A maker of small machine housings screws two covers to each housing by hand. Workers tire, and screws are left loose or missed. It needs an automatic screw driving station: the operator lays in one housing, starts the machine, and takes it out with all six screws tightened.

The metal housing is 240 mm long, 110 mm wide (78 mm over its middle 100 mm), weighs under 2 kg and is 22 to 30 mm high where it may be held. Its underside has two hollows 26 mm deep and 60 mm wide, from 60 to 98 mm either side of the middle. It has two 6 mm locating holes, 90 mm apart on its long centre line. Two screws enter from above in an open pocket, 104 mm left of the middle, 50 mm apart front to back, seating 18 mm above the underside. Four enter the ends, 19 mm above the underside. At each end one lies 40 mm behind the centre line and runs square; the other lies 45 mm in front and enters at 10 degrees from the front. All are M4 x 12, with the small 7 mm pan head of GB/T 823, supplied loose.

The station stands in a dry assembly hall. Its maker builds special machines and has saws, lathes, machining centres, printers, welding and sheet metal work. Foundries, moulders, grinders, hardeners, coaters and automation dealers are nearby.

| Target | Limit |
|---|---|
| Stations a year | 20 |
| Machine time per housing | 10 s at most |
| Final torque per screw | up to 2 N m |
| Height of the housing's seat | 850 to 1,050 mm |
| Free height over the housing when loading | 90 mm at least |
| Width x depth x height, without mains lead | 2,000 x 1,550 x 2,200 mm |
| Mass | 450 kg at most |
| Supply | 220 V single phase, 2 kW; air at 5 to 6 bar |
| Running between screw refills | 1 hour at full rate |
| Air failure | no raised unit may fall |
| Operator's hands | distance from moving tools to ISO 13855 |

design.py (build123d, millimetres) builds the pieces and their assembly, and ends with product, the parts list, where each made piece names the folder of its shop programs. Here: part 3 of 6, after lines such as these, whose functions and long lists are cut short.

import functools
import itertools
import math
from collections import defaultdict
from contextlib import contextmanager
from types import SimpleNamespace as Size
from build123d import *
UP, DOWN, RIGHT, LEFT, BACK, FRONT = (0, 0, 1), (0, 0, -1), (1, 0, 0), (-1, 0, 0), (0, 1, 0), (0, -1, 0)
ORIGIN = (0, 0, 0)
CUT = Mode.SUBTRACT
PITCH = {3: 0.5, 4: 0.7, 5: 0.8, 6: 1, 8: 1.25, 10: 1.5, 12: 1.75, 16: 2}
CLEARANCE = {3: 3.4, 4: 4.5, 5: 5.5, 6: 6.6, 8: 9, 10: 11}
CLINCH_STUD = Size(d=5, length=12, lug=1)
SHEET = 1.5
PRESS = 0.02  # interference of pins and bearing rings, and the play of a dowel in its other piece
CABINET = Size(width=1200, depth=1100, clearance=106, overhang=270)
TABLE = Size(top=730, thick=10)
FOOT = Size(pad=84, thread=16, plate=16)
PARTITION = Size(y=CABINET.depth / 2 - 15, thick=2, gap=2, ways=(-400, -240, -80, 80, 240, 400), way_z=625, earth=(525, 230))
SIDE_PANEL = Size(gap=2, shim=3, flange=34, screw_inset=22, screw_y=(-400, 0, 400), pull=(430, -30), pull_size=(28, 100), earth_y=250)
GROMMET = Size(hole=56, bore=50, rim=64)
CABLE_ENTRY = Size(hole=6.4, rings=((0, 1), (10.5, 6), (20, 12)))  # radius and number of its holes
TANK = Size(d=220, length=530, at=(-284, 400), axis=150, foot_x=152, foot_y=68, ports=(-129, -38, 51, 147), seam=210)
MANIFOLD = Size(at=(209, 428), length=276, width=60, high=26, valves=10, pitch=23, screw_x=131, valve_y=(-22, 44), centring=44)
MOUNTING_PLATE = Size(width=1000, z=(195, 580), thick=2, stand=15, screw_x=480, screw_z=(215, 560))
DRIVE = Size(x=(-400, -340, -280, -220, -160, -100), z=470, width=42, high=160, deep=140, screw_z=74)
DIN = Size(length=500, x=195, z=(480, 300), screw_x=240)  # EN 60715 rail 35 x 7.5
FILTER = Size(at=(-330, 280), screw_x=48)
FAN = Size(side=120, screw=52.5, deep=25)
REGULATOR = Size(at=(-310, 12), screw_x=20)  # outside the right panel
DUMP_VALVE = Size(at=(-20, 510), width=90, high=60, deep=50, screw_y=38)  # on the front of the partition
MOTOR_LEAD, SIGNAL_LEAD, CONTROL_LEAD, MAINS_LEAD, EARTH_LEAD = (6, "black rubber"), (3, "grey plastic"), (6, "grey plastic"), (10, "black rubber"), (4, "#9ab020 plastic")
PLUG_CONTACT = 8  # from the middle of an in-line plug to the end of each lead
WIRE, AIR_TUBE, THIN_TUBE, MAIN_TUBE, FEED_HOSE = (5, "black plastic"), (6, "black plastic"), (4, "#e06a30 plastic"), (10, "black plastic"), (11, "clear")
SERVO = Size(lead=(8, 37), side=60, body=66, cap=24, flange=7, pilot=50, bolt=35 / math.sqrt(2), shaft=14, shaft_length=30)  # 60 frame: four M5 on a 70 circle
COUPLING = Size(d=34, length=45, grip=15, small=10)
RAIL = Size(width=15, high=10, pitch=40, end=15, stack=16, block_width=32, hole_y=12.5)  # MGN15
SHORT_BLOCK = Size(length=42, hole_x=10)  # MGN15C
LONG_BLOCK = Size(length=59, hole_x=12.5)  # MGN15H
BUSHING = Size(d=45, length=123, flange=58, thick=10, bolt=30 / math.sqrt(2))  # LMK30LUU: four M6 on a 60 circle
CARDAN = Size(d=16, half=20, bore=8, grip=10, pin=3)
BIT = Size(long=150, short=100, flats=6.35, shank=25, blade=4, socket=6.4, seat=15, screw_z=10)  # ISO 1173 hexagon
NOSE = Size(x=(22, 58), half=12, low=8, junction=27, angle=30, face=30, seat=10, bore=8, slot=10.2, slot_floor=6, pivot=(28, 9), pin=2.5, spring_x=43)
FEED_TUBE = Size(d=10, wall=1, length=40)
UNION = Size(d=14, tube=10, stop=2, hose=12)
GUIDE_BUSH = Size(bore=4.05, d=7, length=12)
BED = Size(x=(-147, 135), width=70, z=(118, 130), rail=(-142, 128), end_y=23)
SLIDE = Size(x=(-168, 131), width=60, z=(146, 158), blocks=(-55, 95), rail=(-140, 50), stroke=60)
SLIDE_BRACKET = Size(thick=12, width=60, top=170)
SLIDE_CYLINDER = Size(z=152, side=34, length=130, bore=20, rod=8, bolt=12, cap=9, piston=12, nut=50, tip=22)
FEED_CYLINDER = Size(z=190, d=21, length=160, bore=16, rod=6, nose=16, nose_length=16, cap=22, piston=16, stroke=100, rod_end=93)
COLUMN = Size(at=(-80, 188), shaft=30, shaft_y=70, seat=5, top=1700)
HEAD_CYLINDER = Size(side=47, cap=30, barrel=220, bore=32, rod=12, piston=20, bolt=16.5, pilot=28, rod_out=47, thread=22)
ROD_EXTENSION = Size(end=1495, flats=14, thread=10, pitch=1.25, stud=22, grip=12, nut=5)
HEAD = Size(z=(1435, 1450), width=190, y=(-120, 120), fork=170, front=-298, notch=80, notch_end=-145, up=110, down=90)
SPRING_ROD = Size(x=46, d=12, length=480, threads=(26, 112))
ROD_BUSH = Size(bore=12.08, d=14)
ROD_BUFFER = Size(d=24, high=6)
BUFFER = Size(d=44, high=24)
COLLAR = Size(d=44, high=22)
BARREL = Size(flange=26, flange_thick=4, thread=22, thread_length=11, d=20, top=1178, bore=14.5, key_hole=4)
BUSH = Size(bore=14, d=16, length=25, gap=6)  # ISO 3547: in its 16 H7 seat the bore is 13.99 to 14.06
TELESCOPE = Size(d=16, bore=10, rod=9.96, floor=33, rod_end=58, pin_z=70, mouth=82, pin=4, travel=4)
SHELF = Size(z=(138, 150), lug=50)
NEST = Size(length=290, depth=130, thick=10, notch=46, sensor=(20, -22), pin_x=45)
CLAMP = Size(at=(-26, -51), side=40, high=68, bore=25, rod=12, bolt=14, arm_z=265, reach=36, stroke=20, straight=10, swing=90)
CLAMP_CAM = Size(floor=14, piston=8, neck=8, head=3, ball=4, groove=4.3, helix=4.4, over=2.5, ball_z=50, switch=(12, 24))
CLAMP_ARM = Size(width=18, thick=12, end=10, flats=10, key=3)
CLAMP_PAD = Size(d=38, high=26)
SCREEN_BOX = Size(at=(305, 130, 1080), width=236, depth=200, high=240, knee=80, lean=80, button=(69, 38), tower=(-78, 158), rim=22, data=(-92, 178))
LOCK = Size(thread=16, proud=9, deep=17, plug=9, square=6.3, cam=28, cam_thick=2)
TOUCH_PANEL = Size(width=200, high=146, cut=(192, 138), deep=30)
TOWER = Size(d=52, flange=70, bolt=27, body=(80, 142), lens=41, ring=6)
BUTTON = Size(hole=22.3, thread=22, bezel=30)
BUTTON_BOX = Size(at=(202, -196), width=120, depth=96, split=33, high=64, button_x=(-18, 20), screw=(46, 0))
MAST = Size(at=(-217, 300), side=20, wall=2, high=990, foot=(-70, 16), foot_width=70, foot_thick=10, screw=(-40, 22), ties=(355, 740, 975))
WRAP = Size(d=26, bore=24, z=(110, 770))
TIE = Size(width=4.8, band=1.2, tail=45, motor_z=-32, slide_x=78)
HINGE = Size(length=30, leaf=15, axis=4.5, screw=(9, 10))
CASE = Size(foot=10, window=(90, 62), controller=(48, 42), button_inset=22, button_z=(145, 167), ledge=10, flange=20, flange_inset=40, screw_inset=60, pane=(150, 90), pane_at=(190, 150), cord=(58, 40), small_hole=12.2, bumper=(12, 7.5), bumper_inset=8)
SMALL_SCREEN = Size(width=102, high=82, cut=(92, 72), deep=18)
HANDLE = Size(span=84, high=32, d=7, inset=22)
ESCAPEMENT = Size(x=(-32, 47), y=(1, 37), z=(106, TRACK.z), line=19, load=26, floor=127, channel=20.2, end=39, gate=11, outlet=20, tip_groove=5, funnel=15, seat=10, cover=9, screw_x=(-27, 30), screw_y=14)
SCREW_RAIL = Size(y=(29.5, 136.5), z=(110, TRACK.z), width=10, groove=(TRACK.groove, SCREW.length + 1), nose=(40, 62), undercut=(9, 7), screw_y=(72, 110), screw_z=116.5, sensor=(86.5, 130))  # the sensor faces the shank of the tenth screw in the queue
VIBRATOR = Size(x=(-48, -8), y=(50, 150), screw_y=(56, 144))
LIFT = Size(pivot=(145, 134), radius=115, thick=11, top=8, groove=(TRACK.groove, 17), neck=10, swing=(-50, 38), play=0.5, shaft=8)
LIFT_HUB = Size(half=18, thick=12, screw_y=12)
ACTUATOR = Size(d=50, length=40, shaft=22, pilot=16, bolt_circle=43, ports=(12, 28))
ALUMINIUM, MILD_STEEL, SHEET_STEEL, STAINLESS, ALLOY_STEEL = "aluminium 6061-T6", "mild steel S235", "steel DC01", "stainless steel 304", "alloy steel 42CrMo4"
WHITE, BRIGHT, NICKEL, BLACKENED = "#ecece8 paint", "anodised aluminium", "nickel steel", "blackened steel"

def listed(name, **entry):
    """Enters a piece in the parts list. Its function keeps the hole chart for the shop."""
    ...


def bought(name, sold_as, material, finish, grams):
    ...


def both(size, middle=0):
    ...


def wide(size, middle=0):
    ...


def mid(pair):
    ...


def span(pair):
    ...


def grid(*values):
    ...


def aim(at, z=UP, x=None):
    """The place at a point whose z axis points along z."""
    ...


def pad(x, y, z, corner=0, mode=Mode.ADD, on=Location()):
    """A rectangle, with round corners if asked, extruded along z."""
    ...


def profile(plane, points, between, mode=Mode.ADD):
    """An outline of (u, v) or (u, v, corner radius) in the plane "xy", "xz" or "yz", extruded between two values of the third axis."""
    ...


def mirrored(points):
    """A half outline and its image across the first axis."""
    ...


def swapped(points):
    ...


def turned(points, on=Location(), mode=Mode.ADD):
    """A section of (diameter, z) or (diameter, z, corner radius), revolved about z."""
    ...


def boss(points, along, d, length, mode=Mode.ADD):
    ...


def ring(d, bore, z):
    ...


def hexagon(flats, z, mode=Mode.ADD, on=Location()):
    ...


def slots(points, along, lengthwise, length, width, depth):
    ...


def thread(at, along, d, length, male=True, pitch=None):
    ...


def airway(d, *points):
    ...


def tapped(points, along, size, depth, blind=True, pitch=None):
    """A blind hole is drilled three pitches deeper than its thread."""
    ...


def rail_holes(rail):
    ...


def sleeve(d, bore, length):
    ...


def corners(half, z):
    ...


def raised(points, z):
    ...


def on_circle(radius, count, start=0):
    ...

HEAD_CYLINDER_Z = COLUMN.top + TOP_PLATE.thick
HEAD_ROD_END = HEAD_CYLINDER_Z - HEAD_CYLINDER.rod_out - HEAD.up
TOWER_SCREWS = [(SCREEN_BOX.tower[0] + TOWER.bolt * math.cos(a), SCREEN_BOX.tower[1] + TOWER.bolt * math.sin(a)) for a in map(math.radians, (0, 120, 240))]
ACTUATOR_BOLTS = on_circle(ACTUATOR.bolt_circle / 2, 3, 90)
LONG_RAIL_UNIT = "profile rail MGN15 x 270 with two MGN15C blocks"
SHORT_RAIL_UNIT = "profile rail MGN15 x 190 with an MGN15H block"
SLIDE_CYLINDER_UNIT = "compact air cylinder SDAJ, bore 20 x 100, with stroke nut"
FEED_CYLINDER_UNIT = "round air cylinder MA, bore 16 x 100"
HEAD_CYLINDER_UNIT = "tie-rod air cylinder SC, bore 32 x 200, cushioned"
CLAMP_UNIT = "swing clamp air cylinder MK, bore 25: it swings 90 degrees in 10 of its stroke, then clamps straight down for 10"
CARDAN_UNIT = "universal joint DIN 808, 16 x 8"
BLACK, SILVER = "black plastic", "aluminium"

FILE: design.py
@bought("Disc coupling", "double disc coupling with clamp hubs, 34 x 45, bores 14 and 10", ALUMINIUM, SILVER, 85)
def make_disc_coupling():
    c = COUPLING
    with BuildPart() as coupling:
        turned([(SERVO.shaft, 0), (c.d, 0), (c.d, c.length), (c.small, c.length), (c.small, c.length - c.grip), (8, c.length - c.grip), (8, c.grip), (SERVO.shaft, c.grip)])
        for z in (c.grip, c.length - c.grip - 2.5):
            turned([(c.d - 8, z), (c.d, z), (c.d, z + 2.5), (c.d - 8, z + 2.5)], mode=CUT)
        for z in ((0, c.grip), (c.length - c.grip, c.length)):
            pad((0, c.d), wide(1), z, mode=CUT)
            boss([(12, 6, mid(z))], BACK, 7, 12, CUT)
    return coupling.part


def driver_bit(length):
    with BuildPart() as bit:
        turned([(0, -length), (1.2, -length), (BIT.blade, 3 - length), (BIT.blade, 0), (0, 0)])
        hexagon(BIT.flats, (-BIT.shank, 0))
        for x, y in grid(both(2), both(2)):
            pad(wide(3, x), wide(3, y), (-length, 6 - length), mode=CUT)
    return bit.part


@bought("Long driver bit", "screwdriver bit PH2, 6.35 hexagon, 4 x 150, magnetised", "tool steel O1", "steel", 19)
def make_long_driver_bit():
    return driver_bit(BIT.long)


@bought("Short driver bit", "screwdriver bit PH2, 6.35 hexagon, 4 x 100, magnetised", "tool steel O1", "steel", 14)
def make_short_driver_bit():
    return driver_bit(BIT.short)


@bought("Spindle bush", "wrapped plain bearing bush 14 x 16 x 25, PTFE lined", "phosphor bronze", "steel", 9)
def make_spindle_bush():
    return sleeve(BUSH.d + 2 * PRESS, BUSH.bore, BUSH.length)


@bought("Rod bush", "wrapped plain bearing bush 12 x 14 x 15, PTFE lined", "phosphor bronze", "steel", 5)
def make_rod_bush():
    return sleeve(ROD_BUSH.d + 2 * PRESS, ROD_BUSH.bore, span(HEAD.z))


@bought("Rod buffer", "polyurethane buffer washer 12 x 24 x 6", "TPU", BLACK, 2.4)
def make_rod_buffer():
    return sleeve(ROD_BUFFER.d, SPRING_ROD.d + 0.4, ROD_BUFFER.high)


@bought("Guide bush", "hardened and ground press-fit bush DIN 179 A, 4.05 x 7 x 12", "bearing steel 100Cr6", "steel", 2.4)
def make_guide_bush():
    return sleeve(GUIDE_BUSH.d + 1.5 * PRESS, GUIDE_BUSH.bore, GUIDE_BUSH.length)


@bought("Hardened pin", "hardened and ground dowel pin ISO 8734 A, 4 x 16, 60 HRC", "bearing steel 100Cr6", "steel", 1.6)
def make_hardened_pin():
    d, length = TELESCOPE.pin, TELESCOPE.d
    with BuildPart() as pin:
        turned([(0, 0), (0.9 * d, 0), (d, 0.1 * d), (d, length - 0.1 * d), (0.9 * d, length), (0, length)])
    return pin.part


@bought("Spring pin", "coiled spring pin ISO 8750, 2.5 x 16", "spring steel", "steel", 0.4)
def make_spring_pin():
    """It is 2.7 across when free, and so bears what the quench does to its hole."""
    d, length = NOSE.pin + 2 * PRESS, 2 * NOSE.low
    with BuildPart() as pin:
        turned([(0.6 * d, 0), (0.85 * d, 0), (d, 0.7), (d, length - 0.7), (0.85 * d, length), (0.6 * d, length)])
    return pin.part


@bought("Barrel nut", "steel lock nut M22 x 1", "steel C45", NICKEL, 12)
def make_barrel_nut():
    return lock_ring(BARREL.thread, 1, 6)


@bought("Cylinder nut", "cylinder nose nut M16 x 1.5", "steel C45", "zinc steel", 9)
def make_cylinder_nut():
    return lock_ring(FEED_CYLINDER.nose, 1.5, 6)


@bought("Hose union", "push-in hose union with collet clips, 10 tube to 11 hose, bore 8", "acetal (POM)", "#e4e4dc plastic", 3)
def make_hose_union():
    """z = 0 is the end of the steel tube."""
    u, hose = UNION, FEED_HOSE[0] + 0.4
    with BuildPart() as union:
        turned([(FEED_TUBE.d, -u.tube), (u.d, -u.tube), (u.d, u.stop + u.hose), (hose, u.stop + u.hose), (hose, u.stop), (NOSE.bore, u.stop), (NOSE.bore, 0), (FEED_TUBE.d, 0)])
    return union.part


def profile_rail(rail):
    with BuildPart() as bar:
        pad(rail, wide(RAIL.width), (0, RAIL.high))
        for y in wide(RAIL.width):
            pad(rail, both(1, y), (6, 8), mode=CUT)
        boss(grid(rail_holes(rail), 0, RAIL.high), DOWN, 3.5, RAIL.high, CUT)
        boss(grid(rail_holes(rail), 0, RAIL.high), DOWN, 6, 4.5, CUT)
    return bar.part


def rail_block(size):
    with BuildPart() as block:
        pad(wide(size.length), wide(RAIL.block_width), (4, RAIL.stack))
        half = RAIL.width / 2 + 0.03
        profile("yz", swapped(mirrored([(0, half), (6.03, half), (6.03, half - 1), (7.97, half - 1), (7.97, half), (RAIL.high + 0.03, half)])), wide(size.length), CUT)
        tapped(corners((size.hole_x, RAIL.hole_y), RAIL.stack), DOWN, 3, 4.5)
    return block.part


@bought("Slide rail", LONG_RAIL_UNIT, "bearing steel 100Cr6", "steel", 285)
def make_slide_rail():
    return profile_rail(BED.rail)


@bought("Slide block", LONG_RAIL_UNIT, "bearing steel 100Cr6", "steel", 59)
def make_slide_block():
    return rail_block(SHORT_BLOCK)


@bought("Feed rail", SHORT_RAIL_UNIT, "bearing steel 100Cr6", "steel", 200)
def make_feed_rail():
    return profile_rail(SLIDE.rail)


@bought("Feed block", SHORT_RAIL_UNIT, "bearing steel 100Cr6", "steel", 92)
def make_feed_block():
    return rail_block(LONG_BLOCK)


SLIDE_PORTS = grid((18, SLIDE_CYLINDER.length - 18), 0, -SLIDE_CYLINDER.side / 2)
STROKE_NUT_X = SLIDE_CYLINDER.length + SLIDE.stroke

@bought("Slide cylinder", SLIDE_CYLINDER_UNIT, ALUMINIUM, SILVER, 300)
def make_slide_cylinder():
    c = SLIDE_CYLINDER
    with BuildPart() as body:
        pad(wide(c.side), wide(c.side), (0, c.length), 2, on=aim(ORIGIN, RIGHT))
        for y in both(11):
            pad((14, c.length), wide(4, y), (c.side / 2 - 4, c.side / 2), mode=CUT)
        boss([ORIGIN], RIGHT, c.rod + 0.1, c.length, CUT)
        boss([(c.cap, 0, 0)], RIGHT, c.bore, c.length - 2 * c.cap, CUT)
        tapped(grid(0, both(c.bolt), both(c.bolt)), RIGHT, 4, 10)
        tapped(SLIDE_PORTS, UP, 5, 5)
        for port, end in zip(SLIDE_PORTS, (c.cap, c.length - c.cap)):
            airway(2.5, (port[0], 0, -c.bore / 2 - 0.5), (end, 0, -c.bore / 2 - 0.5))
    return body.part


@bought("Slide piston rod", SLIDE_CYLINDER_UNIT, "steel C45", "chrome", 115)
def make_slide_piston_rod():
    c, shoulder = SLIDE_CYLINDER, SLIDE.x[1] - BED.x[1] - SLIDE_BRACKET.thick
    with BuildPart() as rod:
        boss([(shoulder, 0, 0)], RIGHT, c.rod, STROKE_NUT_X + c.nut + c.tip - 2 - shoulder)
        boss([(c.length - c.cap, 0, 0)], LEFT, c.bore - 0.1, c.piston)
        boss([(shoulder, 0, 0)], LEFT, 6, 10)
        hexagon(14, (0, c.nut), on=aim((STROKE_NUT_X, 0, 0), RIGHT, UP))
        thread((shoulder, 0, 0), LEFT, 6, 10)
    return rod.part


@bought("Slide rod cap", SLIDE_CYLINDER_UNIT, "PVC", "#2a3f9a plastic", 1)
def make_slide_rod_cap():
    c = SLIDE_CYLINDER
    with BuildPart() as cap:
        turned([(c.rod, 0), (c.rod + 2, 0), (c.rod + 2, c.tip, 2), (0, c.tip), (0, c.tip - 2), (c.rod, c.tip - 2)], aim((STROKE_NUT_X + c.nut, 0, 0), RIGHT))
    return cap.part


FEED_PORTS = grid((10, FEED_CYLINDER.length - 10), 0, FEED_CYLINDER.d / 2)


@bought("Feed cylinder", FEED_CYLINDER_UNIT, STAINLESS, "stainless steel", 130)
def make_feed_cylinder():
    c = FEED_CYLINDER
    with BuildPart() as body:
        boss([ORIGIN], RIGHT, c.d, c.length)
        boss([ORIGIN], LEFT, c.nose, c.nose_length)
        for x in (c.cap - 4, c.length - c.cap + 2):
            turned([(c.d - 2, x), (c.d, x), (c.d, x + 2), (c.d - 2, x + 2)], aim(ORIGIN, RIGHT), CUT)
        boss([(c.cap, 0, 0)], LEFT, c.rod + 0.1, c.length, CUT)
        boss([(c.cap, 0, 0)], RIGHT, c.bore, c.stroke + c.piston, CUT)
        tapped(FEED_PORTS, DOWN, 5, 4)
        airway(2.5, *[(x, 0, 5.5) for x, _, _ in FEED_PORTS])
        thread(ORIGIN, LEFT, c.nose, c.nose_length, pitch=1.5)
    return body.part


@bought("Feed piston rod", FEED_CYLINDER_UNIT, STAINLESS, "chrome", 45)
def make_feed_piston_rod():
    c, end = FEED_CYLINDER, FEED_CYLINDER.rod_end - SLIDE.x[1]
    with BuildPart() as rod:
        boss([(end, 0, 0)], RIGHT, c.rod, c.cap + c.stroke - end)
        boss([(c.cap + c.stroke, 0, 0)], RIGHT, c.bore - 0.1, c.piston)
        thread((end, 0, 0), RIGHT, c.rod, 14)
    return rod.part


HEAD_CYLINDER_LENGTH = HEAD_CYLINDER.barrel + 2 * HEAD_CYLINDER.cap
HEAD_PORTS = grid(-HEAD_CYLINDER.side / 2, 0, (HEAD_CYLINDER.cap / 2 + 3, HEAD_CYLINDER_LENGTH - HEAD_CYLINDER.cap / 2))


@bought("Head cylinder", HEAD_CYLINDER_UNIT, ALUMINIUM, SILVER, 420)
def make_head_cylinder():
    c = HEAD_CYLINDER
    with BuildPart() as barrel:
        ring(c.bore + 10, c.bore, (c.cap, c.cap + c.barrel))
        for x, y, z in corners((c.bolt, c.bolt), c.cap - 8):
            boss([(x, y, z)], UP, 6, c.barrel + 16)
            thread((x, y, z), UP, 6, 10)
            thread((x, y, z + c.barrel + 16), DOWN, 6, 10)
    return barrel.part


@bought("Head cylinder front cap", HEAD_CYLINDER_UNIT, ALUMINIUM, "black paint", 140)
def make_head_cylinder_front_cap():
    c = HEAD_CYLINDER
    with BuildPart() as cap:
        pad(wide(c.side), wide(c.side), (0, c.cap), 3)
        boss([ORIGIN], DOWN, c.pilot, 15)
        boss([(0, 0, c.cap)], DOWN, c.rod + 0.1, 2 * c.cap, CUT)
        tapped(corners((c.bolt, c.bolt), 0), UP, 6, 14)
        tapped(corners((c.bolt, c.bolt), c.cap), DOWN, 6, 9)
        tapped(HEAD_PORTS[:1], RIGHT, 9.7, 8, pitch=0.907)  # G1/8
        airway(4, (-14.5, 0, HEAD_PORTS[0][2]), (-14.5, 0, c.cap))
    return cap.part


@bought("Head cylinder rear cap", HEAD_CYLINDER_UNIT, ALUMINIUM, "black paint", 130)
def make_head_cylinder_rear_cap():
    c = HEAD_CYLINDER
    with BuildPart() as cap:
        pad(wide(c.side), wide(c.side), (c.cap + c.barrel, HEAD_CYLINDER_LENGTH), 3)
        boss(corners((c.bolt, c.bolt), HEAD_CYLINDER_LENGTH), DOWN, 8, 5, CUT)
        tapped(corners((c.bolt, c.bolt), c.cap + c.barrel), UP, 6, 9)
        tapped(HEAD_PORTS[1:], RIGHT, 9.7, 8, pitch=0.907)  # G1/8
        airway(4, (-14.5, 0, HEAD_PORTS[1][2]), (-14.5, 0, c.cap))
    return cap.part


@bought("Head piston rod", HEAD_CYLINDER_UNIT, "steel C45", "chrome", 350)
def make_head_piston_rod():
    c, end = HEAD_CYLINDER, HEAD_ROD_END - HEAD_CYLINDER_Z
    piston = c.cap + HEAD.down
    with BuildPart() as rod:
        turned([(0, end), (10, end), (10, end + c.thread), (c.rod, end + c.thread), (c.rod, piston), (c.bore - 0.1, piston), (c.bore - 0.1, piston + c.piston), (0, piston + c.piston)])
        thread((0, 0, end), UP, 10, c.thread, pitch=1.25)
    return rod.part


@bought("Floating joint", "floating joint M10 x 1.25", "steel C45", "zinc steel", 90)
def make_floating_joint():
    top = ROD_EXTENSION.end + ROD_EXTENSION.grip - HEAD.z[1]
    with BuildPart() as joint:
        turned([(0, -14), (10, -14), (10, 0), (14, 0), (14, 14), (26, 14), (26, 36), (16, 38), (16, top), (0, top)])
        hexagon(17, (0, 6))
        tapped([(0, 0, top)], DOWN, 10, 14, pitch=1.25)
        thread(ORIGIN, DOWN, 10, 14, pitch=1.25)
    return joint.part


@bought("Ball bushing", "flanged linear ball bushing LMK30LUU", "bearing steel 100Cr6", "steel", 590)
def make_ball_bushing():
    b = BUSHING
    with BuildPart() as bushing:
        pad(wide(b.flange), wide(b.flange), (0, b.thick), 6)
        boss([(0, 0, b.thick)], DOWN, b.d, b.length)
        boss([(0, 0, b.thick)], DOWN, COLUMN.shaft + 0.06, b.length, CUT)
        boss(corners((b.bolt, b.bolt), 0), UP, CLEARANCE[6], b.thick, CUT)
    return bushing.part


@bought("Buffer ring", "polyurethane buffer ring 30 x 44 x 24", "TPU", "#b5a642 plastic", 23)
def make_buffer_ring():
    return sleeve(BUFFER.d, COLUMN.shaft + 0.2, BUFFER.high)


@bought("Shaft collar", "slit clamp collar 30 x 44 x 22 with its screw", ALUMINIUM, SILVER, 50)
def make_shaft_collar():
    with BuildPart() as collar:
        ring(COLLAR.d, COLUMN.shaft, (0, COLLAR.high))
        pad(wide(1.5), (-COLLAR.d, 0), (0, COLLAR.high), mode=CUT)
        boss([(-5, -18.5, COLLAR.high / 2)], LEFT, 6, 20, CUT)
    return collar.part


@bought("Cardan yoke", CARDAN_UNIT, ALLOY_STEEL, BLACKENED, 18)
def make_cardan_yoke():
    """The origin is the middle of the joint; its pivot runs along x."""
    c = CARDAN
    with BuildPart() as yoke:
        profile("yz", swapped(mirrored([(-3.5, 3.5, 3), (6, 3.5), (9, c.d / 2), (c.half, c.d / 2)])), wide(c.d))
        boss([(0, 0, -4)], UP, c.d - 0.2, c.half + 4, Mode.INTERSECT)
        pad(wide(9), wide(c.d), (-4, 8), mode=CUT)
        boss([(-c.d / 2, 0, 0)], RIGHT, 4.06, c.d, CUT)
        boss([(0, 0, c.half)], DOWN, c.bore, c.grip + 1, CUT)
        boss([(0, -c.d / 2, c.half - c.grip / 2)], BACK, c.pin, c.d, CUT)
    return yoke.part


@bought("Cardan cross", CARDAN_UNIT, ALLOY_STEEL, "steel", 6)
def make_cardan_cross():
    with BuildPart() as cross:
        pad(wide(8.9), wide(8.9), wide(7), 1)
        boss([(-7.5, 0, 0)], RIGHT, 4, 15)
        boss([(0, -7.5, 0)], BACK, 4, 15)
    return cross.part


CLAMP_PORTS = grid(0, -CLAMP.side / 2, (12, CLAMP.high - 14))
CLAMP_BORE = (CLAMP_CAM.floor, CLAMP_CAM.floor + CLAMP_CAM.piston + CLAMP.stroke)
CLAMP_LEAD = (CLAMP.stroke - CLAMP.straight) * 360 / CLAMP.swing
CLAMP_BALL = (*on_circle(CLAMP.rod / 2, 1, -CLAMP.swing - 360 * CLAMP_CAM.over / CLAMP_LEAD)[0], CLAMP_CAM.ball_z)


@bought("Clamp cylinder", CLAMP_UNIT, ALUMINIUM, SILVER, 240)
def make_clamp_cylinder():
    c = CLAMP
    with BuildPart() as body:
        pad(wide(c.side), wide(c.side), (0, c.high), 4)
        boss([(0, 0, CLAMP_BORE[0])], UP, c.bore, span(CLAMP_BORE), CUT)
        boss([(0, 0, CLAMP_BORE[0])], UP, c.rod + 0.1, c.high, CUT)
        with Locations(CLAMP_BALL):
            Sphere(CLAMP_CAM.ball / 2, mode=CUT)
        pad(wide(4, CLAMP_CAM.switch[0]), (-c.side / 2, 4 - c.side / 2), (CLAMP_BORE[0], c.high), mode=CUT)
        tapped(corners((c.bolt, c.bolt), 0), UP, 5, 10)
        tapped(CLAMP_PORTS, BACK, 5, 5)
        for port in CLAMP_PORTS:
            airway(3, port, (0, -10, port[2]), (0, -10, mid(CLAMP_BORE)))
    return body.part


@bought("Clamp piston", CLAMP_UNIT, ALUMINIUM, SILVER, 10)
def make_clamp_piston():
    c, (low, top) = CLAMP_CAM, (CLAMP_CAM.floor, CLAMP_CAM.floor + CLAMP_CAM.piston)
    with BuildPart() as piston:
        ring(CLAMP.bore - 0.1, c.neck + 0.06, (low, top))
        boss([(0, 0, low)], UP, CLAMP.rod + 0.1, c.head, CUT)
    return piston.part


@bought("Clamp ball", CLAMP_UNIT, "bearing steel 100Cr6", "steel", 0.3)
def make_clamp_ball():
    with BuildPart() as ball:
        Sphere(CLAMP_CAM.ball / 2)
    return ball.part


@bought("Clamp piston rod", CLAMP_UNIT, "steel C45", BLACKENED, 80)
def make_clamp_piston_rod():
    """The cylinder's ball runs in its groove, which is straight for the clamping stroke and a helix for the swing."""
    c, cam, seat = CLAMP, CLAMP_CAM, CLAMP.arm_z - SHELF.z[1]
    top, neck, rise = seat + CLAMP_ARM.key, (cam.floor + cam.head - 0.03, cam.floor + cam.piston + 0.03), c.stroke - c.straight
    with BuildPart() as rod:
        turned([(0, cam.floor + 0.5), (c.rod, cam.floor + 0.5), (c.rod, neck[0]), (cam.neck, neck[0]), (cam.neck, neck[1]), (c.rod, neck[1]), (c.rod, top), (0, top)])
        with BuildLine():
            track = Helix(CLAMP_LEAD, cam.over + rise + 1, c.rod / 2, (0, 0, cam.ball_z - c.stroke - cam.over), lefthand=True)
        with BuildSketch(Plane(track @ 0, z_dir=track % 0)):
            Circle(cam.helix / 2)
        sweep(is_frenet=True, mode=CUT)
        boss([(*CLAMP_BALL[:2], cam.ball_z + cam.over)], DOWN, cam.groove, cam.over + c.straight + 1, CUT)
        for x in both(CLAMP_ARM.flats):
            pad(wide(CLAMP_ARM.flats, x), wide(c.rod), (seat - 1, top), mode=CUT)
        tapped([(0, 0, top)], DOWN, 6, 14)
    return rod.part


@bought("Clamp pad", "polyurethane bumper 38 x 26 with an M6 insert", "TPU", "#a39348 plastic", 38)
def make_clamp_pad():
    p = CLAMP_PAD
    with BuildPart() as bumper:
        turned([(0, -p.high), (p.d, -p.high, 2), (p.d, 0, 2), (0, 0)])
        tapped([ORIGIN], DOWN, 6, 10)
    return bumper.part


def speed_valve(size, pitch, d, ports=(0.9,)):
    """It screws in along -z; the tubes leave along +x, so many diameters up."""
    top = (ports[-1] + 0.7) * d
    with BuildPart() as valve:
        turned([(0, -0.7 * size), (size, -0.7 * size), (size, 0), (d, 0), (d, top), (d / 3, top), (d / 3, top + 0.6 * d), (0.7 * d, top + 0.6 * d), (0.7 * d, top + d), (0, top + d)])
        hexagon(0.7 * d, (top, top + 0.25 * d))
        for port in ports:
            boss([(0, 0, port * d)], RIGHT, 0.95 * d, 1.8 * d)
            airway(0.25 * d, (1.8 * d, 0, port * d), (0, 0, port * d), *[(0, 0, -size)] * (port == ports[0]))
        thread(ORIGIN, DOWN, size, 0.7 * size, pitch=pitch)
    return valve.part


@bought("Speed valve", "meter-out speed controller, M5, 6 mm tube", "PBT-GF30", "#dcdcd6 plastic", 9)
def make_speed_valve():
    return speed_valve(5, PITCH[5], 10)


@bought("Head speed valve", "meter-out speed controller, G1/8, 6 mm tube", "PBT-GF30", "#dcdcd6 plastic", 25)
def make_head_speed_valve():
    return speed_valve(9.7, 0.907, 15)


@bought("Head check valve", "meter-out speed controller with pilot-operated check valve and hand vent, G1/8, 6 mm tubes", "PBT-GF30", "#dcdcd6 plastic", 35)
def make_head_check_valve():
    return speed_valve(9.7, 0.907, 15, (0.9, 1.9))


@bought("Slot switch", "reed switch 24 V for a 4 mm slot, with its clamp screw", "PBT-GF30", BLACK, 2)
def make_slot_switch():
    with BuildPart() as switch:
        pad(wide(20), wide(4), (-4, 1))
    return switch.part


@bought("Band switch", "reed switch 24 V with a band clamp for a 21 mm barrel", "PBT-GF30", "#9a9a94 plastic", 6)
def make_band_switch():
    d = FEED_CYLINDER.d
    with BuildPart() as switch:
        ring(d + 1.6, d, wide(8))
        pad((d / 2 + 0.2, d / 2 + 7), wide(8), wide(22), 1)
    return switch.part


@bought("Tie rod switch", "reed switch 24 V with a tie-rod clip", "PBT-GF30", "#dcdcd6 plastic", 10)
def make_tie_rod_switch():
    with BuildPart() as switch:
        pad((0, 11), wide(11), wide(26), 1)
        boss([(0, 0, -13)], UP, 6, 26, CUT)
    return switch.part


@bought("Lead plug", "keyed in-line plug and socket of a servo lead, 250 V 10 A", "PA6 V0", "white plastic", 6)
def make_lead_plug():
    with BuildPart() as plug:
        pad(wide(13), wide(13), wide(30), 1)
        pad(wide(5), (6, 8.5), wide(14))
        for way in (UP, DOWN):
            boss([Vector(way) * PLUG_CONTACT], way, MOTOR_LEAD[0] + 0.6, 15, CUT)
    return plug.part


BUNDLE_X = -(MAST.side + WRAP.d) / 2


@bought("Cable wrap", "spiral cable wrap 26", "LDPE", BLACK, 45)
def make_cable_wrap():
    return sleeve(WRAP.d, WRAP.bore, span(WRAP.z))


@bought("Cable tie", "cable tie 4.8 x 200", "PA6", BLACK, 1.2)
def make_cable_tie():
    with BuildPart() as tie:
        for band, mode in ((TIE.band, Mode.ADD), (0, CUT)):
            r, half = WRAP.d / 2 + band, MAST.side / 2 + band
            profile("xy", mirrored([(half, half, 2 + band), (-half, half), (BUNDLE_X + 4, r), (BUNDLE_X - r, r, r - 1)]), wide(TIE.width), mode)
        pad(wide(6), (-MAST.side / 2 - 6, -MAST.side / 2 - 1), wide(7), 1)
    return tie.part


@bought("Motor tie", "cable tie 4.8 x 300", "PA6", BLACK, 1.9)
def make_motor_tie():
    half, (x, y), band = SERVO.side / 2, (v + MOTOR_LEAD[0] / 2 + 0.2 for v in SERVO.lead), TIE.band
    with BuildPart() as tie:
        for out, mode in ((band, Mode.ADD), (0, CUT)):
            profile("xy", swapped(mirrored([(-half - out, half - 9 + out / 2), (9 - half - out / 2, half + out), (half - 9 + out / 2, half + out), (y + out, x + out / 2)])), wide(TIE.width), mode)
        pad(wide(6), (y + band / 2, y + 6), wide(7), 1)
        pad(wide(band), (y + band, y + TIE.tail), wide(TIE.width))
    return tie.part


@bought("Cylinder tie", "cable tie 4.8 x 200, natural", "PA6", "white plastic", 1.2)
def make_cylinder_tie():
    half, band = SLIDE_CYLINDER.side / 2, TIE.band
    with BuildPart() as tie:
        for out, mode in ((band, Mode.ADD), (0, CUT)):
            pad(both(half + out), both(half + out), wide(TIE.width), 2 + out, mode)
        pad((half + band / 2, half + 6), (2 - half, 8 - half), wide(7), 1)
        pad(wide(band, half + 3), (-half - TIE.tail, 3 - half), wide(TIE.width))
    return tie.part


@bought("Part sensor", "inductive proximity switch M8 x 1, 24 V", STAINLESS, "stainless steel", 12)
def make_part_sensor():
    with BuildPart() as sensor:
        boss([ORIGIN], DOWN, 8, 30)
        hexagon(12, (-NEST.thick - 3, -NEST.thick))
        thread(ORIGIN, DOWN, 8, NEST.thick, pitch=1)
    return sensor.part


# ---------------------------------------------------------------- bought cabinet fittings

MANIFOLD_UNIT = "valve manifold with one 5/3 exhaust-centre solenoid valve 4V230E and nine 5/2 valves 4V210, 24 V 3 W a coil, push-in fittings and silencers"
VALVE_X = [(k - (MANIFOLD.valves - 1) / 2) * MANIFOLD.pitch for k in range(MANIFOLD.valves)]
VALVE_TOP = MANIFOLD.high + 50
SHARED_OUTLETS = [(0, "b"), *grid(5, ("a", "b"))]  # the head and the pilot of its check valve, clamps
OUTLET_Y = {"a": 0, "b": 20}
COILS = [Pos(VALVE_X[0], -MANIFOLD.centring), *(Pos(x, 0) for x in VALVE_X[1:]), Location((VALVE_X[0], sum(MANIFOLD.valve_y), 0), (0, 0, 180))]


@bought("Levelling foot", "levelling foot M16 x 130, 84 pad with rubber sole and lock nut", MILD_STEEL, "chrome", 420)
def make_levelling_foot():
    top = CABINET.clearance + 35
    with BuildPart() as foot:
        turned([(0, 0), (FOOT.pad - 4, 0), (FOOT.pad - 4, 5), (FOOT.pad, 5), (FOOT.pad, 12, 3), (30, 30), (FOOT.thread, 30), (FOOT.thread, top), (0, top)])
        hexagon(22, (30, 40))
        hexagon(24, (CABINET.clearance - 8, CABINET.clearance))
        thread((0, 0, CABINET.clearance), UP, FOOT.thread, 35)
    return foot.part


@bought("Air tank", "air receiver 18 l, 10 bar, with relief valve, drain and push-in fittings", MILD_STEEL, "#7d8890 paint", 8500)
def make_air_tank():
    t, half = TANK, TANK.length / 2
    with BuildPart() as tank:
        turned([(0, -half), (t.d / 2, 4 - half, 150), (t.d, 24 - half, 40), (t.d, half - 24, 40), (t.d / 2, half - 4, 150), (0, half)], aim((0, 0, t.axis), RIGHT, DOWN))
        for x in both(t.seam):
            turned([(t.d - 4, x - 5), (t.d + 4, x, 4), (t.d - 4, x + 5)], aim((0, 0, t.axis), RIGHT, DOWN))
        for x, side in grid(both(t.foot_x), (-1, 1)):
            profile("yz", [(side * y, z) for y, z in ((t.foot_y - 14, 0), (t.foot_y + 16, 0), (t.foot_y + 16, 85), (t.foot_y + 12, 85), (t.foot_y + 12, 10), (t.foot_y - 14, 10))], wide(44, x))
        boss(grid(t.ports, 0, t.axis + t.d / 2 - 4), UP, 22, 22)
        boss([(t.ports[0], 0, t.axis + t.d / 2)], UP, 14, 55)
        boss([(0, 0, t.axis - t.d / 2 + 4)], DOWN, 16, 24)
        pad((-175, -90), (-t.d / 2 - 2, -70), (t.axis + 25, t.axis + 80))
        tapped(corners((t.foot_x, t.foot_y), 0), UP, 8, 10, blind=False)
    return tank.part


@bought("Valve manifold", MANIFOLD_UNIT, ALUMINIUM, SILVER, 2300)
def make_valve_manifold():
    m = MANIFOLD
    with BuildPart() as manifold:
        pad(wide(m.length), wide(m.width), (0, m.high))
        for x in VALVE_X:
            pad(wide(m.pitch - 1, x), (m.valve_y[0] - m.centring * (x == VALVE_X[0]), m.valve_y[1]), (m.high, m.high + 35), 1.5)
        boss(grid(VALVE_X, list(OUTLET_Y.values()), m.high + 35), UP, 13, VALVE_TOP - m.high - 35)
        boss([(m.length / 2, 0, m.high / 2)], RIGHT, 18, 20)
        boss(grid(both(m.screw_x), 0, 0), UP, CLEARANCE[4], m.high, CUT)
    return manifold.part


@bought("Valve coil", MANIFOLD_UNIT, "PBT-GF30", BLACK, 75)
def make_valve_coil():
    m = MANIFOLD
    with BuildPart() as coil_case:
        pad(wide(m.pitch - 2), (-54, -22), (m.high + 3, m.high + 33), 2)
        pad(wide(m.pitch - 4), (-50, -26), (m.high + 33, m.high + 50), 3)
        boss([(0, -54, m.high + 18)], FRONT, 13, 7)
    return coil_case.part


Y_FITTING = Size(high=22, branch=3.3)


@bought("Y fitting", MANIFOLD_UNIT, "PBT-GF30", BLACK, 6)
def make_y_fitting():
    with BuildPart() as fitting:
        boss([ORIGIN], UP, 9, 8)
        pad(wide(18), wide(11), (8, Y_FITTING.high), 5)
    return fitting.part


@bought("Silencer", MANIFOLD_UNIT, "sintered bronze", "brass", 20)
def make_silencer():
    with BuildPart() as silencer:
        turned([(0, 0), (14, 0), (14, 6), (9, 28), (0, 28)])
        hexagon(15, (0, 6))
    return silencer.part


DUMP_OUTLETS = grid((8, 22, 36), 14)


@bought("Dump valve", "3/2 soft-start and exhaust solenoid valve G1/4, 24 V 3 W, vented without current, with padlock knob, pressure switch, silencer and push-in outlets", ALUMINIUM, "#55595e plastic", 680)
def make_dump_valve():
    v = DUMP_VALVE
    with BuildPart() as valve:
        pad(wide(20), both(v.screw_y + 7), (0, 4), 3)
        pad(wide(v.width), wide(v.high), (0, v.deep), 3)
        for x in both(v.width / 3):
            pad(wide(26, x), (v.high / 2, v.high), (12, v.deep), 2)  # coil and pressure switch
        boss([(-v.width / 2 - 18, 0, v.deep / 2)], RIGHT, 18, v.width + 36)
        boss(raised(DUMP_OUTLETS, v.deep), UP, 12, 12)
        boss([(-v.width / 4, 0, v.deep)], UP, 30, 16)
        boss([(-v.width / 4, -v.high / 2, v.deep / 2)], FRONT, 18, 30)
        boss(grid(0, both(v.screw_y), 0), UP, CLEARANCE[4], 4, CUT)
    return valve.part


def bulkhead():
    """An M20 body through the panel, with an elbow along +x outside it."""
    turned([(0, -20), (17, -20), (17, -12), (20, -12), (20, 0), (18, 0), (18, 40, 4), (0, 40)])
    hexagon(24, (0, 6))
    boss([(0, 0, 30)], RIGHT, 17, 26)
    thread(ORIGIN, DOWN, 20, 12, pitch=1.5)


@bought("Bulkhead elbow", "push-in bulkhead elbow M20 x 1.5, 10 mm tube", "PBT-GF30", BLACK, 35)
def make_bulkhead_elbow():
    with BuildPart() as elbow:
        bulkhead()
        airway(7, (0, 0, -20), (0, 0, 30), (26, 0, 30))
    return elbow.part


@bought("Drain cock", "push-in bulkhead drain cock M20 x 1.5, 10 mm tube", "PBT-GF30", BLACK, 45)
def make_drain_cock():
    with BuildPart() as cock:
        bulkhead()
        pad(wide(6), wide(28), (40, 50), 2)
    return cock.part


def grommet(wall, bore):
    g = GROMMET
    turned([(bore, 2), (g.rim, 2), (g.rim, 0), (g.hole, 0), (g.hole, -wall), (g.hole + 1.2, -wall), (g.hole - 1, -wall - 3), (bore, -wall - 3)])


@bought("Table grommet", "rubber grommet 56 x 10", "rubber", "black rubber", 12)
def make_table_grommet():
    with BuildPart() as bush:
        grommet(TABLE.thick, GROMMET.bore)
    return bush.part


ENTRY_HOLES = [hole for radius, count in CABLE_ENTRY.rings for hole in on_circle(radius, count)]


@bought("Partition grommet", "rubber cable entry grommet 56 x 2 for 19 cables to 6.4, each hole shut by a membrane", "rubber", "black rubber", 16)
def make_partition_grommet():
    with BuildPart() as entry:
        grommet(PARTITION.thick, 0)
        boss(raised(ENTRY_HOLES, 2), DOWN, CABLE_ENTRY.hole, PARTITION.thick + 5, CUT)
    return entry.part


def snap_in(bezel, cut, proud, deep, corner=2):
    """A bezel on z = 0, a body through the panel, and two spring clips behind it."""
    pad(wide(bezel[0]), wide(bezel[1]), (0, proud), corner)
    pad(wide(cut[0] - 0.6), wide(cut[1] - 0.6), (-deep, 0))
    for side in (-1, 1):
        edge = cut[0] / 2
        profile("xz", [(side * (edge - 1), -SHEET), (side * (edge + 0.5), -SHEET), (side * (edge - 1), -SHEET - 6)], wide(12))


@bought("Panel pull", "snap-in flush pull 36 x 110", "ABS", "#a8acae plastic", 25)
def make_panel_pull():
    w, h = SIDE_PANEL.pull_size
    with BuildPart() as pull:
        snap_in((w + 8, h + 10), (w, h), 2.5, 16, 4)
        pad(wide(w - 5), wide(h - 8), (-14, 2.5), 3, CUT)
    return pull.part


@bought("Panel shim", "pack of slotted shims 24 x 24 for M6, made up to about 3", STAINLESS, "stainless steel", 11)
def make_panel_shim():
    with BuildPart() as shim:
        pad(wide(24), wide(24), wide(SIDE_PANEL.shim), 3)
        slots([(12, 0, -SIDE_PANEL.shim / 2)], UP, RIGHT, 24 + CLEARANCE[6], CLEARANCE[6], SIDE_PANEL.shim)
    return shim.part


@bought("Plate standoff", "hexagon standoff M5 x 15, tapped through", "brass C360", "brass", 6)
def make_plate_standoff():
    with BuildPart() as standoff:
        hexagon(10, (0, MOUNTING_PLATE.stand))
        tapped([ORIGIN], UP, 5, MOUNTING_PLATE.stand, blind=False)
    return standoff.part


@bought("Earth stud", "earth screw M4 with toothed washer and ring lug", "brass C360", "brass", 2.5)
def make_earth_stud():
    with BuildPart() as stud:
        turned([(0, -6), (4, -6), (4, 0), (10, 0), (10, 2), (0, 2)])
        thread(ORIGIN, DOWN, 4, 6)
    return stud.part


@listed("Earth clinch stud", bought=f"STUD M{CLINCH_STUD.d}x{CLINCH_STUD.length}")
def make_earth_clinch_stud():
    with BuildPart() as stud:
        boss([ORIGIN], UP, CLINCH_STUD.d, CLINCH_STUD.length)
    return stud.part


@bought("Earth lug", "serrated ring lug M5 for 2.5 mm2", "copper", "zinc steel", 0.5)
def make_earth_lug():
    return sleeve(2 * CLINCH_STUD.d, CLINCH_STUD.d + 0.3, CLINCH_STUD.lug)


@bought("Mains plug", "mains plug 250 V 16 A with earth pin", "PVC", BLACK, 60)
def make_mains_plug():
    with BuildPart() as plug:
        turned([(0, 0), (14, 0), (16, 22), (38, 30), (38, 52), (0, 52)])
        for turn in (0, 120, 240):
            pad((7, 15), wide(1.8), (52, 73), on=Rot(0, 0, turn))
    return plug.part


@bought("Servo drive", "AC servo drive 220 V 400 W, 2.8 A, 9 A peak", "PC-ABS V0", "#3a3d42 plastic", 800)
def make_servo_drive():
    d = DRIVE
    with BuildPart() as drive:
        pad(wide(d.width), wide(d.high), (0, 4), 2)
        pad(wide(d.width), wide(d.high - 24), (4, d.deep))
        for y in (-45, -10, 25):
            pad(wide(16), wide(26, y), (d.deep, d.deep + 12), 2)
        boss(grid(0, both(d.screw_z), 0), UP, CLEARANCE[4], 4, CUT)
    return drive.part


@bought("Mains filter", "mains filter 250 V 16 A", MILD_STEEL, "zinc steel", 300)
def make_mains_filter():
    with BuildPart() as can:
        pad(both(FILTER.screw_x + 7), wide(50), (0, 4), 3)
        pad(both(FILTER.screw_x - 8), wide(50), (4, 42), 3)
        boss(grid(both(FILTER.screw_x), 0, 0), UP, CLEARANCE[4], 4, CUT)
    return can.part


@bought("DIN rail", "mounting rail EN 60715, 35 x 7.5 x 500", MILD_STEEL, "zinc steel", 150)
def make_din_rail():
    with BuildPart() as rail:
        profile("yz", swapped(mirrored([(0, 13.5), (6.5, 13.5), (6.5, 17.5), (7.5, 17.5), (7.5, 12.5), (1, 12.5)])), wide(DIN.length))
        boss(grid(both(DIN.screw_x), 0, 0), UP, CLEARANCE[4], 1, CUT)
    return rail.part


DIN_MODULES = {"Feeder terminals": (0, 1, 66, 60, 56), "PLC": (0, 115, 150, 90, 83), "Safety relay": (0, 216, 45, 100, 112), "Two-hand relay": (0, 253, 23, 100, 112),
               "Signal terminals": (0, 348, 160, 60, 48), "Drive fuses": (1, -2, 54, 60, 56), "Main breaker": (1, 60, 54, 82, 74), "Contactor": (1, 125, 45, 78, 88),
               "Power supply": (1, 190, 63, 125, 114), "Power terminals": (1, 300, 100, 60, 48), "Control fuses": (1, 385, 54, 60, 56)}  # rail, x, width, height, depth


def din_module(name):
    width, high, deep = DIN_MODULES[name][2:]
    with BuildPart() as module:
        profile("yz", swapped(mirrored([(7.5, 17.55), (6.45, 17.55), (6.45, 16.9), (4, 17.6), (4, high / 2), (deep - 16, high / 2), (deep - 16, high / 2 - 14), (deep, high / 2 - 14)])), wide(width))
    return module.part


@bought("PLC", "PLC 24 V, 36 inputs, 24 transistor outputs, fieldbus for six drives, with rail clip", "PC-ABS V0", "#2d2f33 plastic", 650)
def make_plc():
    return din_module("PLC")


@bought("Safety relay", "two-channel safety relay 24 V with four 6 A contacts, with rail clip", "PA6 V0", "yellow plastic", 350)
def make_safety_relay():
    return din_module("Safety relay")


@bought("Two-hand relay", "two-hand control relay 24 V, ISO 13851 type III C, with rail clip", "PA6 V0", "yellow plastic", 190)
def make_two_hand_relay():
    return din_module("Two-hand relay")


@bought("Drive fuses", "six fuse terminals 250 V with 6.3 A slow fuses, with rail clips", "PA6 V0", "grey plastic", 110)
def make_drive_fuses():
    return din_module("Drive fuses")


@bought("Control fuses", "six fuse terminals 24 V with one 6.3 A, one 3.15 A and four 1 A fuses, with rail clips", "PA6 V0", "grey plastic", 110)
def make_control_fuses():
    return din_module("Control fuses")


@bought("Feeder terminals", "terminal strip, 15 ways on two levels, and three fuse terminals 24 V with 2 A fuses, with rail clips", "PA6 V0", "grey plastic", 150)
def make_feeder_terminals():
    return din_module("Feeder terminals")


@bought("Signal terminals", "terminal strip, 32 ways, two levels, with rail clips", "PA6 V0", "grey plastic", 380)
def make_signal_terminals():
    return din_module("Signal terminals")


@bought("Main breaker", "two-pole circuit breaker 230 V C16 with 30 mA trip, with rail clip", "PA6 V0", "white plastic", 300)
def make_main_breaker():
    return din_module("Main breaker")


@bought("Contactor", "contactor 25 A, coil 24 V, with rail clip", "PA6 V0", "#45484d plastic", 370)
def make_contactor():
    return din_module("Contactor")


@bought("Power supply", "power supply 230 V to 24 V 10 A, fused, with rail clip", ALUMINIUM, SILVER, 1000)
def make_power_supply():
    return din_module("Power supply")


@bought("Power terminals", "terminal strip, 16 ways, 24 A, with earth terminals and rail clips", "PA6 V0", "grey plastic", 200)
def make_power_terminals():
    return din_module("Power terminals")


@bought("Cabinet fan", "fan 120 x 25, 24 V 3 W", "PBT-GF30", BLACK, 160)
def make_cabinet_fan():
    with BuildPart() as fan:
        pad(wide(FAN.side), wide(FAN.side), (-FAN.deep, 0), 5)
        boss([ORIGIN], DOWN, FAN.side - 6, FAN.deep, CUT)
        boss([(0, 0, -2)], DOWN, 42, FAN.deep - 2)
        for turn in (0, 60, 120):
            pad(wide(FAN.side - 3), wide(5), (-FAN.deep, 3 - FAN.deep), on=Rot(0, 0, turn))
        boss(corners((FAN.screw, FAN.screw), 0), DOWN, 4.3, FAN.deep, CUT)
    return fan.part


@bought("Filter regulator", "air filter regulator G1/4 with gauge, water separator and shut-off, 10 bar", ALUMINIUM, SILVER, 450)
def make_filter_regulator():
    with BuildPart() as unit:
        pad(wide(56), wide(40), (0, 56), 3)
        turned([(0, -105), (36, -105, 12), (36, 0), (30, 0), (30, 68, 3), (0, 68)], aim((0, 0, 30), BACK))
        boss([(0, 0, 56)], UP, 38, 20)
        boss([(-44, 0, 30)], RIGHT, 17, 88)
        tapped(grid(both(REGULATOR.screw_x), 0, 0), UP, 4, 10)
    return unit.part


@bought("Cable gland", "cable gland M20 x 1.5 with cord grip", "PA6", BLACK, 12)
def make_cable_gland():
    with BuildPart() as gland:
        turned([(11, -9), (20, -9), (20, 0), (23, 0), (23, 24, 5), (11, 24)])
        hexagon(24, (0, 5))
        boss([ORIGIN], UP, 11, 5, CUT)
        thread(ORIGIN, DOWN, 20, 9, pitch=1.5)
    return gland.part


def lock_ring(size, pitch, high=4):
    with BuildPart() as nut:
        hexagon(size + 5, (0, high))
        tapped([ORIGIN], UP, size, high, blind=False, pitch=pitch)
    return nut.part


@bought("Gland nut", "lock nut M20 x 1.5", "PA6", BLACK, 2)
def make_gland_nut():
    return lock_ring(20, 1.5)


# ---------------------------------------------------------------- bought controls

TOWER_UNIT = "LED tower light 24 V 3 W, three colours, on a folding foot"
BOX_UNIT = "push button enclosure 120 x 96 x 64, two 22 mm holes, with lid screws"
PANEL_UNIT = "7 inch touch panel 24 V 8 W with panel clips"


@bought("Touch panel", PANEL_UNIT, "PC-ABS", BLACK, 480)
def make_touch_panel():
    p = TOUCH_PANEL
    with BuildPart() as panel:
        snap_in((p.width, p.high), p.cut, 6, p.deep, 5)
        pad(wide(164), wide(98, 3), (5, 6), mode=CUT)
    return panel.part


@bought("Touch glass", PANEL_UNIT, "glass", "#1b2433 plastic", 40)
def make_touch_glass():
    with BuildPart() as glass:
        pad(wide(164), wide(98, 3), (5, 5.6))
    return glass.part


def push_button():
    with BuildPart() as body:
        turned([(0, -36), (18, -36), (18, -14), (BUTTON.thread, -14), (BUTTON.thread, 0), (BUTTON.bezel, 0), (BUTTON.bezel, 9, 2), (23, 9), (23, 4), (0, 4)])
        thread(ORIGIN, DOWN, BUTTON.thread, 14, pitch=1)
    return body.part


def button_cap():
    with BuildPart() as cap:
        turned([(0, 4), (22.6, 4), (22.6, 10, 1.5), (0, 10)])
    return cap.part


@bought("Start button", "green push button switch 22 mm, 24 V, one make and one break contact", "zinc", "chrome", 40)
def make_start_button():
    return push_button()


@bought("Start button cap", "green push button switch 22 mm, 24 V, one make and one break contact", "PC", "#0d6b3a plastic", 3)
def make_start_button_cap():
    return button_cap()


@bought("Halt button", "red push button switch 22 mm, 24 V", "zinc", "chrome", 40)
def make_halt_button():
    return push_button()


@bought("Halt button cap", "red push button switch 22 mm, 24 V", "PC", "#9c1418 plastic", 3)
def make_halt_button_cap():
    return button_cap()


@bought("Emergency stop button", "emergency stop switch 22 mm, 40 mushroom, two contacts", "PA6", "#e8a810 plastic", 45)
def make_emergency_stop_button():
    with BuildPart() as body:
        turned([(0, -36), (18, -36), (18, -14), (BUTTON.thread, -14), (BUTTON.thread, 0), (BUTTON.bezel, 0), (BUTTON.bezel, 11, 2), (16, 11), (16, 14), (0, 14)])
        thread(ORIGIN, DOWN, BUTTON.thread, 14, pitch=1)
    return body.part


@bought("Emergency stop mushroom", "emergency stop switch 22 mm, 40 mushroom, two contacts", "PC", "#c8202a plastic", 10)
def make_emergency_stop_mushroom():
    with BuildPart() as cap:
        turned([(0, 14), (40, 14), (40, 24, 3), (16, 28, 20), (0, 28)])
    return cap.part


@bought("Main switch", "rotary main switch 250 V 20 A, two poles, 22 mm mounting", "PA6 V0", "#e8a810 plastic", 110)
def make_main_switch():
    with BuildPart() as switch:
        pad(wide(48), wide(48), (0, 6), 4)
        boss([(0, 0, 6)], UP, 36, 8)
        pad(wide(10), wide(40), (14, 28), 3)
        boss([ORIGIN], DOWN, BUTTON.thread, 45)
        thread(ORIGIN, DOWN, BUTTON.thread, 45, pitch=1)
    return switch.part


@bought("Button ring", "lock ring M22 x 1", "PA6", BLACK, 2)
def make_button_ring():
    return lock_ring(BUTTON.thread, 1)


@bought("Button box", BOX_UNIT, "ABS", "#cfd3d6 plastic", 85)
def make_button_box():
    b = BUTTON_BOX
    with BuildPart() as box:
        pad(wide(b.width), wide(b.depth), (0, b.split), 6)
        pad(wide(b.width - 6), wide(b.depth - 6), (3, b.split), 3, CUT)
        boss([ORIGIN], UP, 20, 3, CUT)
        boss(grid(both(b.screw[0]), 0, 0), UP, CLEARANCE[4], 3, CUT)
        boss(corners((b.width / 2 - 7, b.depth / 2 - 7), 0), UP, 10, b.split)
        tapped(corners((b.width / 2 - 7, b.depth / 2 - 7), b.split), DOWN, 4, 10)
    return box.part


@bought("Button box lid", "lid of the push button enclosure 120 x 96", "ABS", "#2f3b4a plastic", 70)
def make_button_box_lid():
    b, screws = BUTTON_BOX, corners((BUTTON_BOX.width / 2 - 7, BUTTON_BOX.depth / 2 - 7), BUTTON_BOX.high)
    with BuildPart() as lid:
        pad(wide(b.width), wide(b.depth), (b.split, b.high), 6)
        fillet(lid.edges().group_by(Axis.Z)[-1], 2)
        pad(wide(b.width - 6), wide(b.depth - 6), (b.split, b.high - 3), 3, CUT)
        boss(screws, DOWN, 9.6, b.high - b.split)
        boss(screws, DOWN, 7.5, b.high - b.split - 4, CUT)
        boss(screws, DOWN, CLEARANCE[4], b.high, CUT)
        boss(grid(b.button_x, 0, b.high), DOWN, BUTTON.hole, 3, CUT)
    return lid.part


LENS_Z = [TOWER.body[1] + k * (TOWER.lens + TOWER.ring) for k in range(3)]


@bought("Tower light", TOWER_UNIT, "ABS", "#ecebe4 plastic", 230)
def make_tower_light():
    t = TOWER
    with BuildPart() as tower:
        turned([(0, 0), (t.flange, 0), (t.flange, 5), (42, 5), (36, 16), (27, 20), (24, 34), (20, 34), (20, t.body[0]), (t.d, t.body[0], 4), (t.d, t.body[1]),
                (30, t.body[1]), (30, LENS_Z[2] + t.lens), (0, LENS_Z[2] + t.lens)])
        boss([(0, -13, 52)], BACK, 42, 26)
        boss([(0, -13, 52)], BACK, 11, 4, CUT)
        boss(grid(0, 0, [z + t.lens for z in LENS_Z]), UP, t.d, t.ring)
        boss([(x - SCREEN_BOX.tower[0], y - SCREEN_BOX.tower[1], 0) for x, y in TOWER_SCREWS], UP, CLEARANCE[3], 5, CUT)
    return tower.part


@bought("Green lens", TOWER_UNIT, "PC", "#12a038 plastic", 20)
def make_green_lens():
    return sleeve(TOWER.d, 30, TOWER.lens)


@bought("Amber lens", TOWER_UNIT, "PC", "#e8940c plastic", 20)
def make_amber_lens():
    return sleeve(TOWER.d, 30, TOWER.lens)


@bought("Red lens", TOWER_UNIT, "PC", "#9c1016 plastic", 20)
def make_red_lens():
    return sleeve(TOWER.d, 30, TOWER.lens)


@bought("Hinge leaf", "cranked hinge 30 x 30", STAINLESS, "stainless steel", 8)
def make_hinge_leaf():
    h = HINGE
    with BuildPart() as leaf:
        pad(wide(h.length), (0, 2.4), (0, h.axis))
        boss([(-h.length / 2, 0, h.axis)], RIGHT, 5, h.length)
        pad(wide(h.length / 2 + 0.2), both(5), (0, 10), mode=CUT)
        pad(wide(h.length), (0, h.leaf), (0, SHEET))
        boss([(-h.length / 2, 0, h.axis)], RIGHT, 2, h.length)
        boss(grid(both(h.screw[0]), h.screw[1], 0), UP, CLEARANCE[3], SHEET, CUT)
    return leaf.part

@bought("Hinge flap", "cranked hinge 30 x 30", STAINLESS, "stainless steel", 7)
def make_hinge_flap():
    h = HINGE
    with BuildPart() as leaf:
        pad(wide(h.length), (-h.leaf, -2.8), (SHEET, 2 * SHEET))
        pad(wide(h.length / 2), (-3, -1), (SHEET, 2 * SHEET + 0.5))
        boss([(-h.length / 4, 0, h.axis)], RIGHT, 5, h.length / 2)
        boss([(-h.length / 2, 0, h.axis)], RIGHT, 2.1, h.length, CUT)
        boss(grid(both(h.screw[0]), -h.screw[1], SHEET), UP, CLEARANCE[3], SHEET, CUT)
    return leaf.part


LOCK_UNIT = "quarter-turn cabinet lock with detents, M16 barrel, with key"
CAM_Z = (-LOCK.deep - 0.2 - LOCK.cam_thick, -LOCK.deep - 0.2)


@bought("Door lock", LOCK_UNIT, "zinc", "chrome", 60)
def make_door_lock():
    with BuildPart() as lock:
        pad((-22, 56), wide(26), (0, 5), 4)
        boss([(0, 0, LOCK.proud)], DOWN, LOCK.thread, LOCK.proud + LOCK.deep)
        boss([(0, 0, LOCK.proud)], DOWN, LOCK.plug + 0.1, LOCK.proud + LOCK.deep, CUT)
        thread(ORIGIN, DOWN, LOCK.thread, LOCK.deep, pitch=1)
    return lock.part


@bought("Lock key", LOCK_UNIT, "zinc", "chrome", 15)
def make_lock_key():
    with BuildPart() as key:
        boss([(0, 0, CAM_Z[1])], UP, LOCK.plug, LOCK.proud + 1 - CAM_Z[1])
        pad(wide(18), wide(2), (LOCK.proud, 26))
        pad(wide(LOCK.square), wide(LOCK.square), CAM_Z)
        tapped([(0, 0, CAM_Z[0])], UP, 4, 10)
    return key.part


@bought("Lock cam", "cranked cam 28 for a quarter-turn lock", MILD_STEEL, "zinc steel", 10)
def make_lock_cam():
    (low, high), face, crank = CAM_Z, -2 * SHEET - 0.3, 13
    with BuildPart() as cam:
        profile("xz", [(-7, low), (crank + 2, low), (crank + 2, face - 2), (LOCK.cam, face - 2), (LOCK.cam, face), (crank, face), (crank, high), (-7, high)], wide(12))
        pad(wide(LOCK.square + 0.05), wide(LOCK.square + 0.05), CAM_Z, mode=CUT)
    return cam.part


@bought("Lock ring", "lock nut M16 x 1", "brass C360", "zinc steel", 5)
def make_lock_ring():
    return lock_ring(16, 1)


# ---------------------------------------------------------------- bought feeder parts

ACTUATOR_UNIT = "rotary double-vane air actuator, size 30, 3.7 N m at 5 bar, with stops set to 88 degrees"
PIN_CYLINDER_UNIT = "pin air cylinder, bore 10 x 20"


@bought("Rubber mount", "rubber mount 16 x 10, M5 stud and M5 insert", "rubber NR", "black rubber", 8)
def make_rubber_mount():
    with BuildPart() as mount:
        turned([(0, -8), (5, -8), (5, 0), (16, 0), (16, CASE.foot), (0, CASE.foot)])
        tapped([(0, 0, CASE.foot)], DOWN, 5, 8, blind=False)
        thread(ORIGIN, DOWN, 5, 8)
    return mount.part


@bought("Lid handle", "bow handle 84 x 32, M4", STAINLESS, "steel", 40)
def make_lid_handle():
    h = HANDLE
    with BuildPart() as handle:
        with BuildLine(Plane.XZ):
            FilletPolyline((-h.span / 2, 0), (-h.span / 2, h.high), (h.span / 2, h.high), (h.span / 2, 0), radius=12)
        with BuildSketch(Plane((-h.span / 2, 0, 0))):
            Circle(h.d / 2)
        sweep()
        tapped(grid(wide(h.span), 0, 0), UP, 4, 9)
    return handle.part


@bought("Hood knob", "bar knob 30 x 10, M4", "bakelite", BLACK, 5)
def make_hood_knob():
    with BuildPart() as knob:
        boss([ORIGIN], UP, 9, 5)
        pad(wide(30), wide(10), (5, 13), 3)
        tapped([ORIGIN], UP, 4, 8)
    return knob.part


@bought("Feeder screen", "4.3 inch touch panel 24 V 3 W, RS-232, with panel clips", "PC-ABS", "#1c1d22 plastic", 190)
def make_feeder_screen():
    s = SMALL_SCREEN
    with BuildPart() as screen:
        snap_in((s.width, s.high), s.cut, 4, s.deep, 3)
        pad(wide(s.width - 16), wide(s.high - 24, 2), (3.5, 4), mode=CUT)
    return screen.part


@bought("Vibration controller", "snap-in vibration controller 24 V 1 A with knob and switch", "ABS", "#b9bcc0 plastic", 70)
def make_vibration_controller():
    w, h = CASE.controller
    with BuildPart() as controller:
        snap_in((w + 6, h + 6), (w, h), 3, 18)
        boss([(7, 7, 3)], UP, 20, 12)
        pad((-20, -6), (-18, -8), (3, 7), 1)
    return controller.part


BUTTON_TAG = Size(span=7, width=3, thick=0.6, deep=(10, 14))  # solder tags


@bought("Feeder button", "snap-in push button switch 12 mm, 24 V", "PA6", BLACK, 5)
def make_feeder_button():
    t = BUTTON_TAG
    with BuildPart() as button:
        turned([(0, -t.deep[0]), (11, -t.deep[0]), (11, -6), (13, -SHEET), (12, -SHEET), (12, 0), (15, 0), (15, 3), (10, 3), (10, 6), (0, 6)])
        for y in wide(t.span):
            pad(wide(t.width), wide(t.thick, y), (-t.deep[1], -t.deep[0]))
    return button.part


@bought("Cord grip", "snap-in cord grip and grommet for a 6 mm cable", "PA6", BLACK, 1)
def make_cord_grip():
    bore = CONTROL_LEAD[0]
    with BuildPart() as grip:
        turned([(bore, -6), (11, -6), (13, -SHEET), (12, -SHEET), (12, 0), (15, 0), (15, 4), (bore, 4)])
    return grip.part


@bought("Linear vibrator", "electromagnetic linear feeder drive 24 V 15 W", MILD_STEEL, "#4a4f55 paint", 1500)
def make_linear_vibrator():
    v, top = VIBRATOR, SCREW_RAIL.screw_z + 7
    with BuildPart() as drive:
        pad(v.x, v.y, (0, 6))
        pad(v.x, (v.y[0] + 12, v.y[1] - 12), (6, 55))
        pad(v.x, (v.y[0] + 12, v.y[1] - 12), (top - 16, top))
        pad((v.x[1], -SCREW_RAIL.width / 2), (v.y[0] + 12, SCREW_RAIL.screw_y[1] + 8), (SCREW_RAIL.z[0], top))
        pad(wide(28, mid(v.x)), wide(30, mid(v.y)), (55, top - 20), 4)
        for y in (v.y[0] + 12, v.y[1] - 26):
            profile("yz", [(y, 54), (y + 2, 54), (y + 14, top - 15), (y + 12, top - 15)], wide(32, mid(v.x)))
        boss(grid(mid(v.x), v.screw_y, 0), UP, CLEARANCE[4], 6, CUT)
        tapped(grid(-SCREW_RAIL.width / 2, SCREW_RAIL.screw_y, SCREW_RAIL.screw_z), LEFT, 4, 10)
    return drive.part


@bought("Lift actuator", ACTUATOR_UNIT, ALUMINIUM, SILVER, 175)
def make_lift_actuator():
    a = ACTUATOR
    with BuildPart() as body:
        boss([ORIGIN], RIGHT, a.d, a.length)
        boss([ORIGIN], LEFT, a.pilot - 0.02, 3)
        boss([(-3, 0, 0)], RIGHT, LIFT.shaft + 0.06, a.length, CUT)
        boss([(a.ports[0] - 0.1, 0, 0)], RIGHT, a.pilot, span(a.ports) + 0.2, CUT)
        boss(grid(a.ports, 0, a.d / 2 - 1), UP, 8, 9)
        tapped([(0, *bolt) for bolt in ACTUATOR_BOLTS], RIGHT, 5, 9)
    return body.part


SHAFT_FLAT = LIFT.shaft / 2 - 0.8


@bought("Lift actuator shaft", ACTUATOR_UNIT, "steel C45", "steel", 40)
def make_lift_actuator_shaft():
    a = ACTUATOR
    with BuildPart() as shaft:
        boss([(-a.shaft, 0, 0)], RIGHT, LIFT.shaft, a.shaft + a.length - 4)
        boss([(a.ports[0], 0, 0)], RIGHT, a.pilot - 0.2, span(a.ports))
        pad((-a.shaft, LIFT_HUB.thick - a.shaft), wide(LIFT.shaft), (-LIFT.shaft, -SHAFT_FLAT), mode=CUT)
    return shaft.part


@bought("Shuttle cylinder", PIN_CYLINDER_UNIT, "brass C360", NICKEL, 30)
def make_shuttle_cylinder():
    nose = ESCAPEMENT.x[1] - ESCAPEMENT.end
    with BuildPart() as body:
        hexagon(14, (0, 32), on=aim(ORIGIN, RIGHT))
        boss([ORIGIN], LEFT, 8, nose)
        boss([(4, 0, 0)], LEFT, 4.06, 12, CUT)
        boss([(4, 0, 0)], RIGHT, 10, ESCAPEMENT.outlet + 5, CUT)
        boss(grid((7, 26), 0, 6), UP, 8, 12)
        thread(ORIGIN, LEFT, 8, nose, pitch=1)
    return body.part
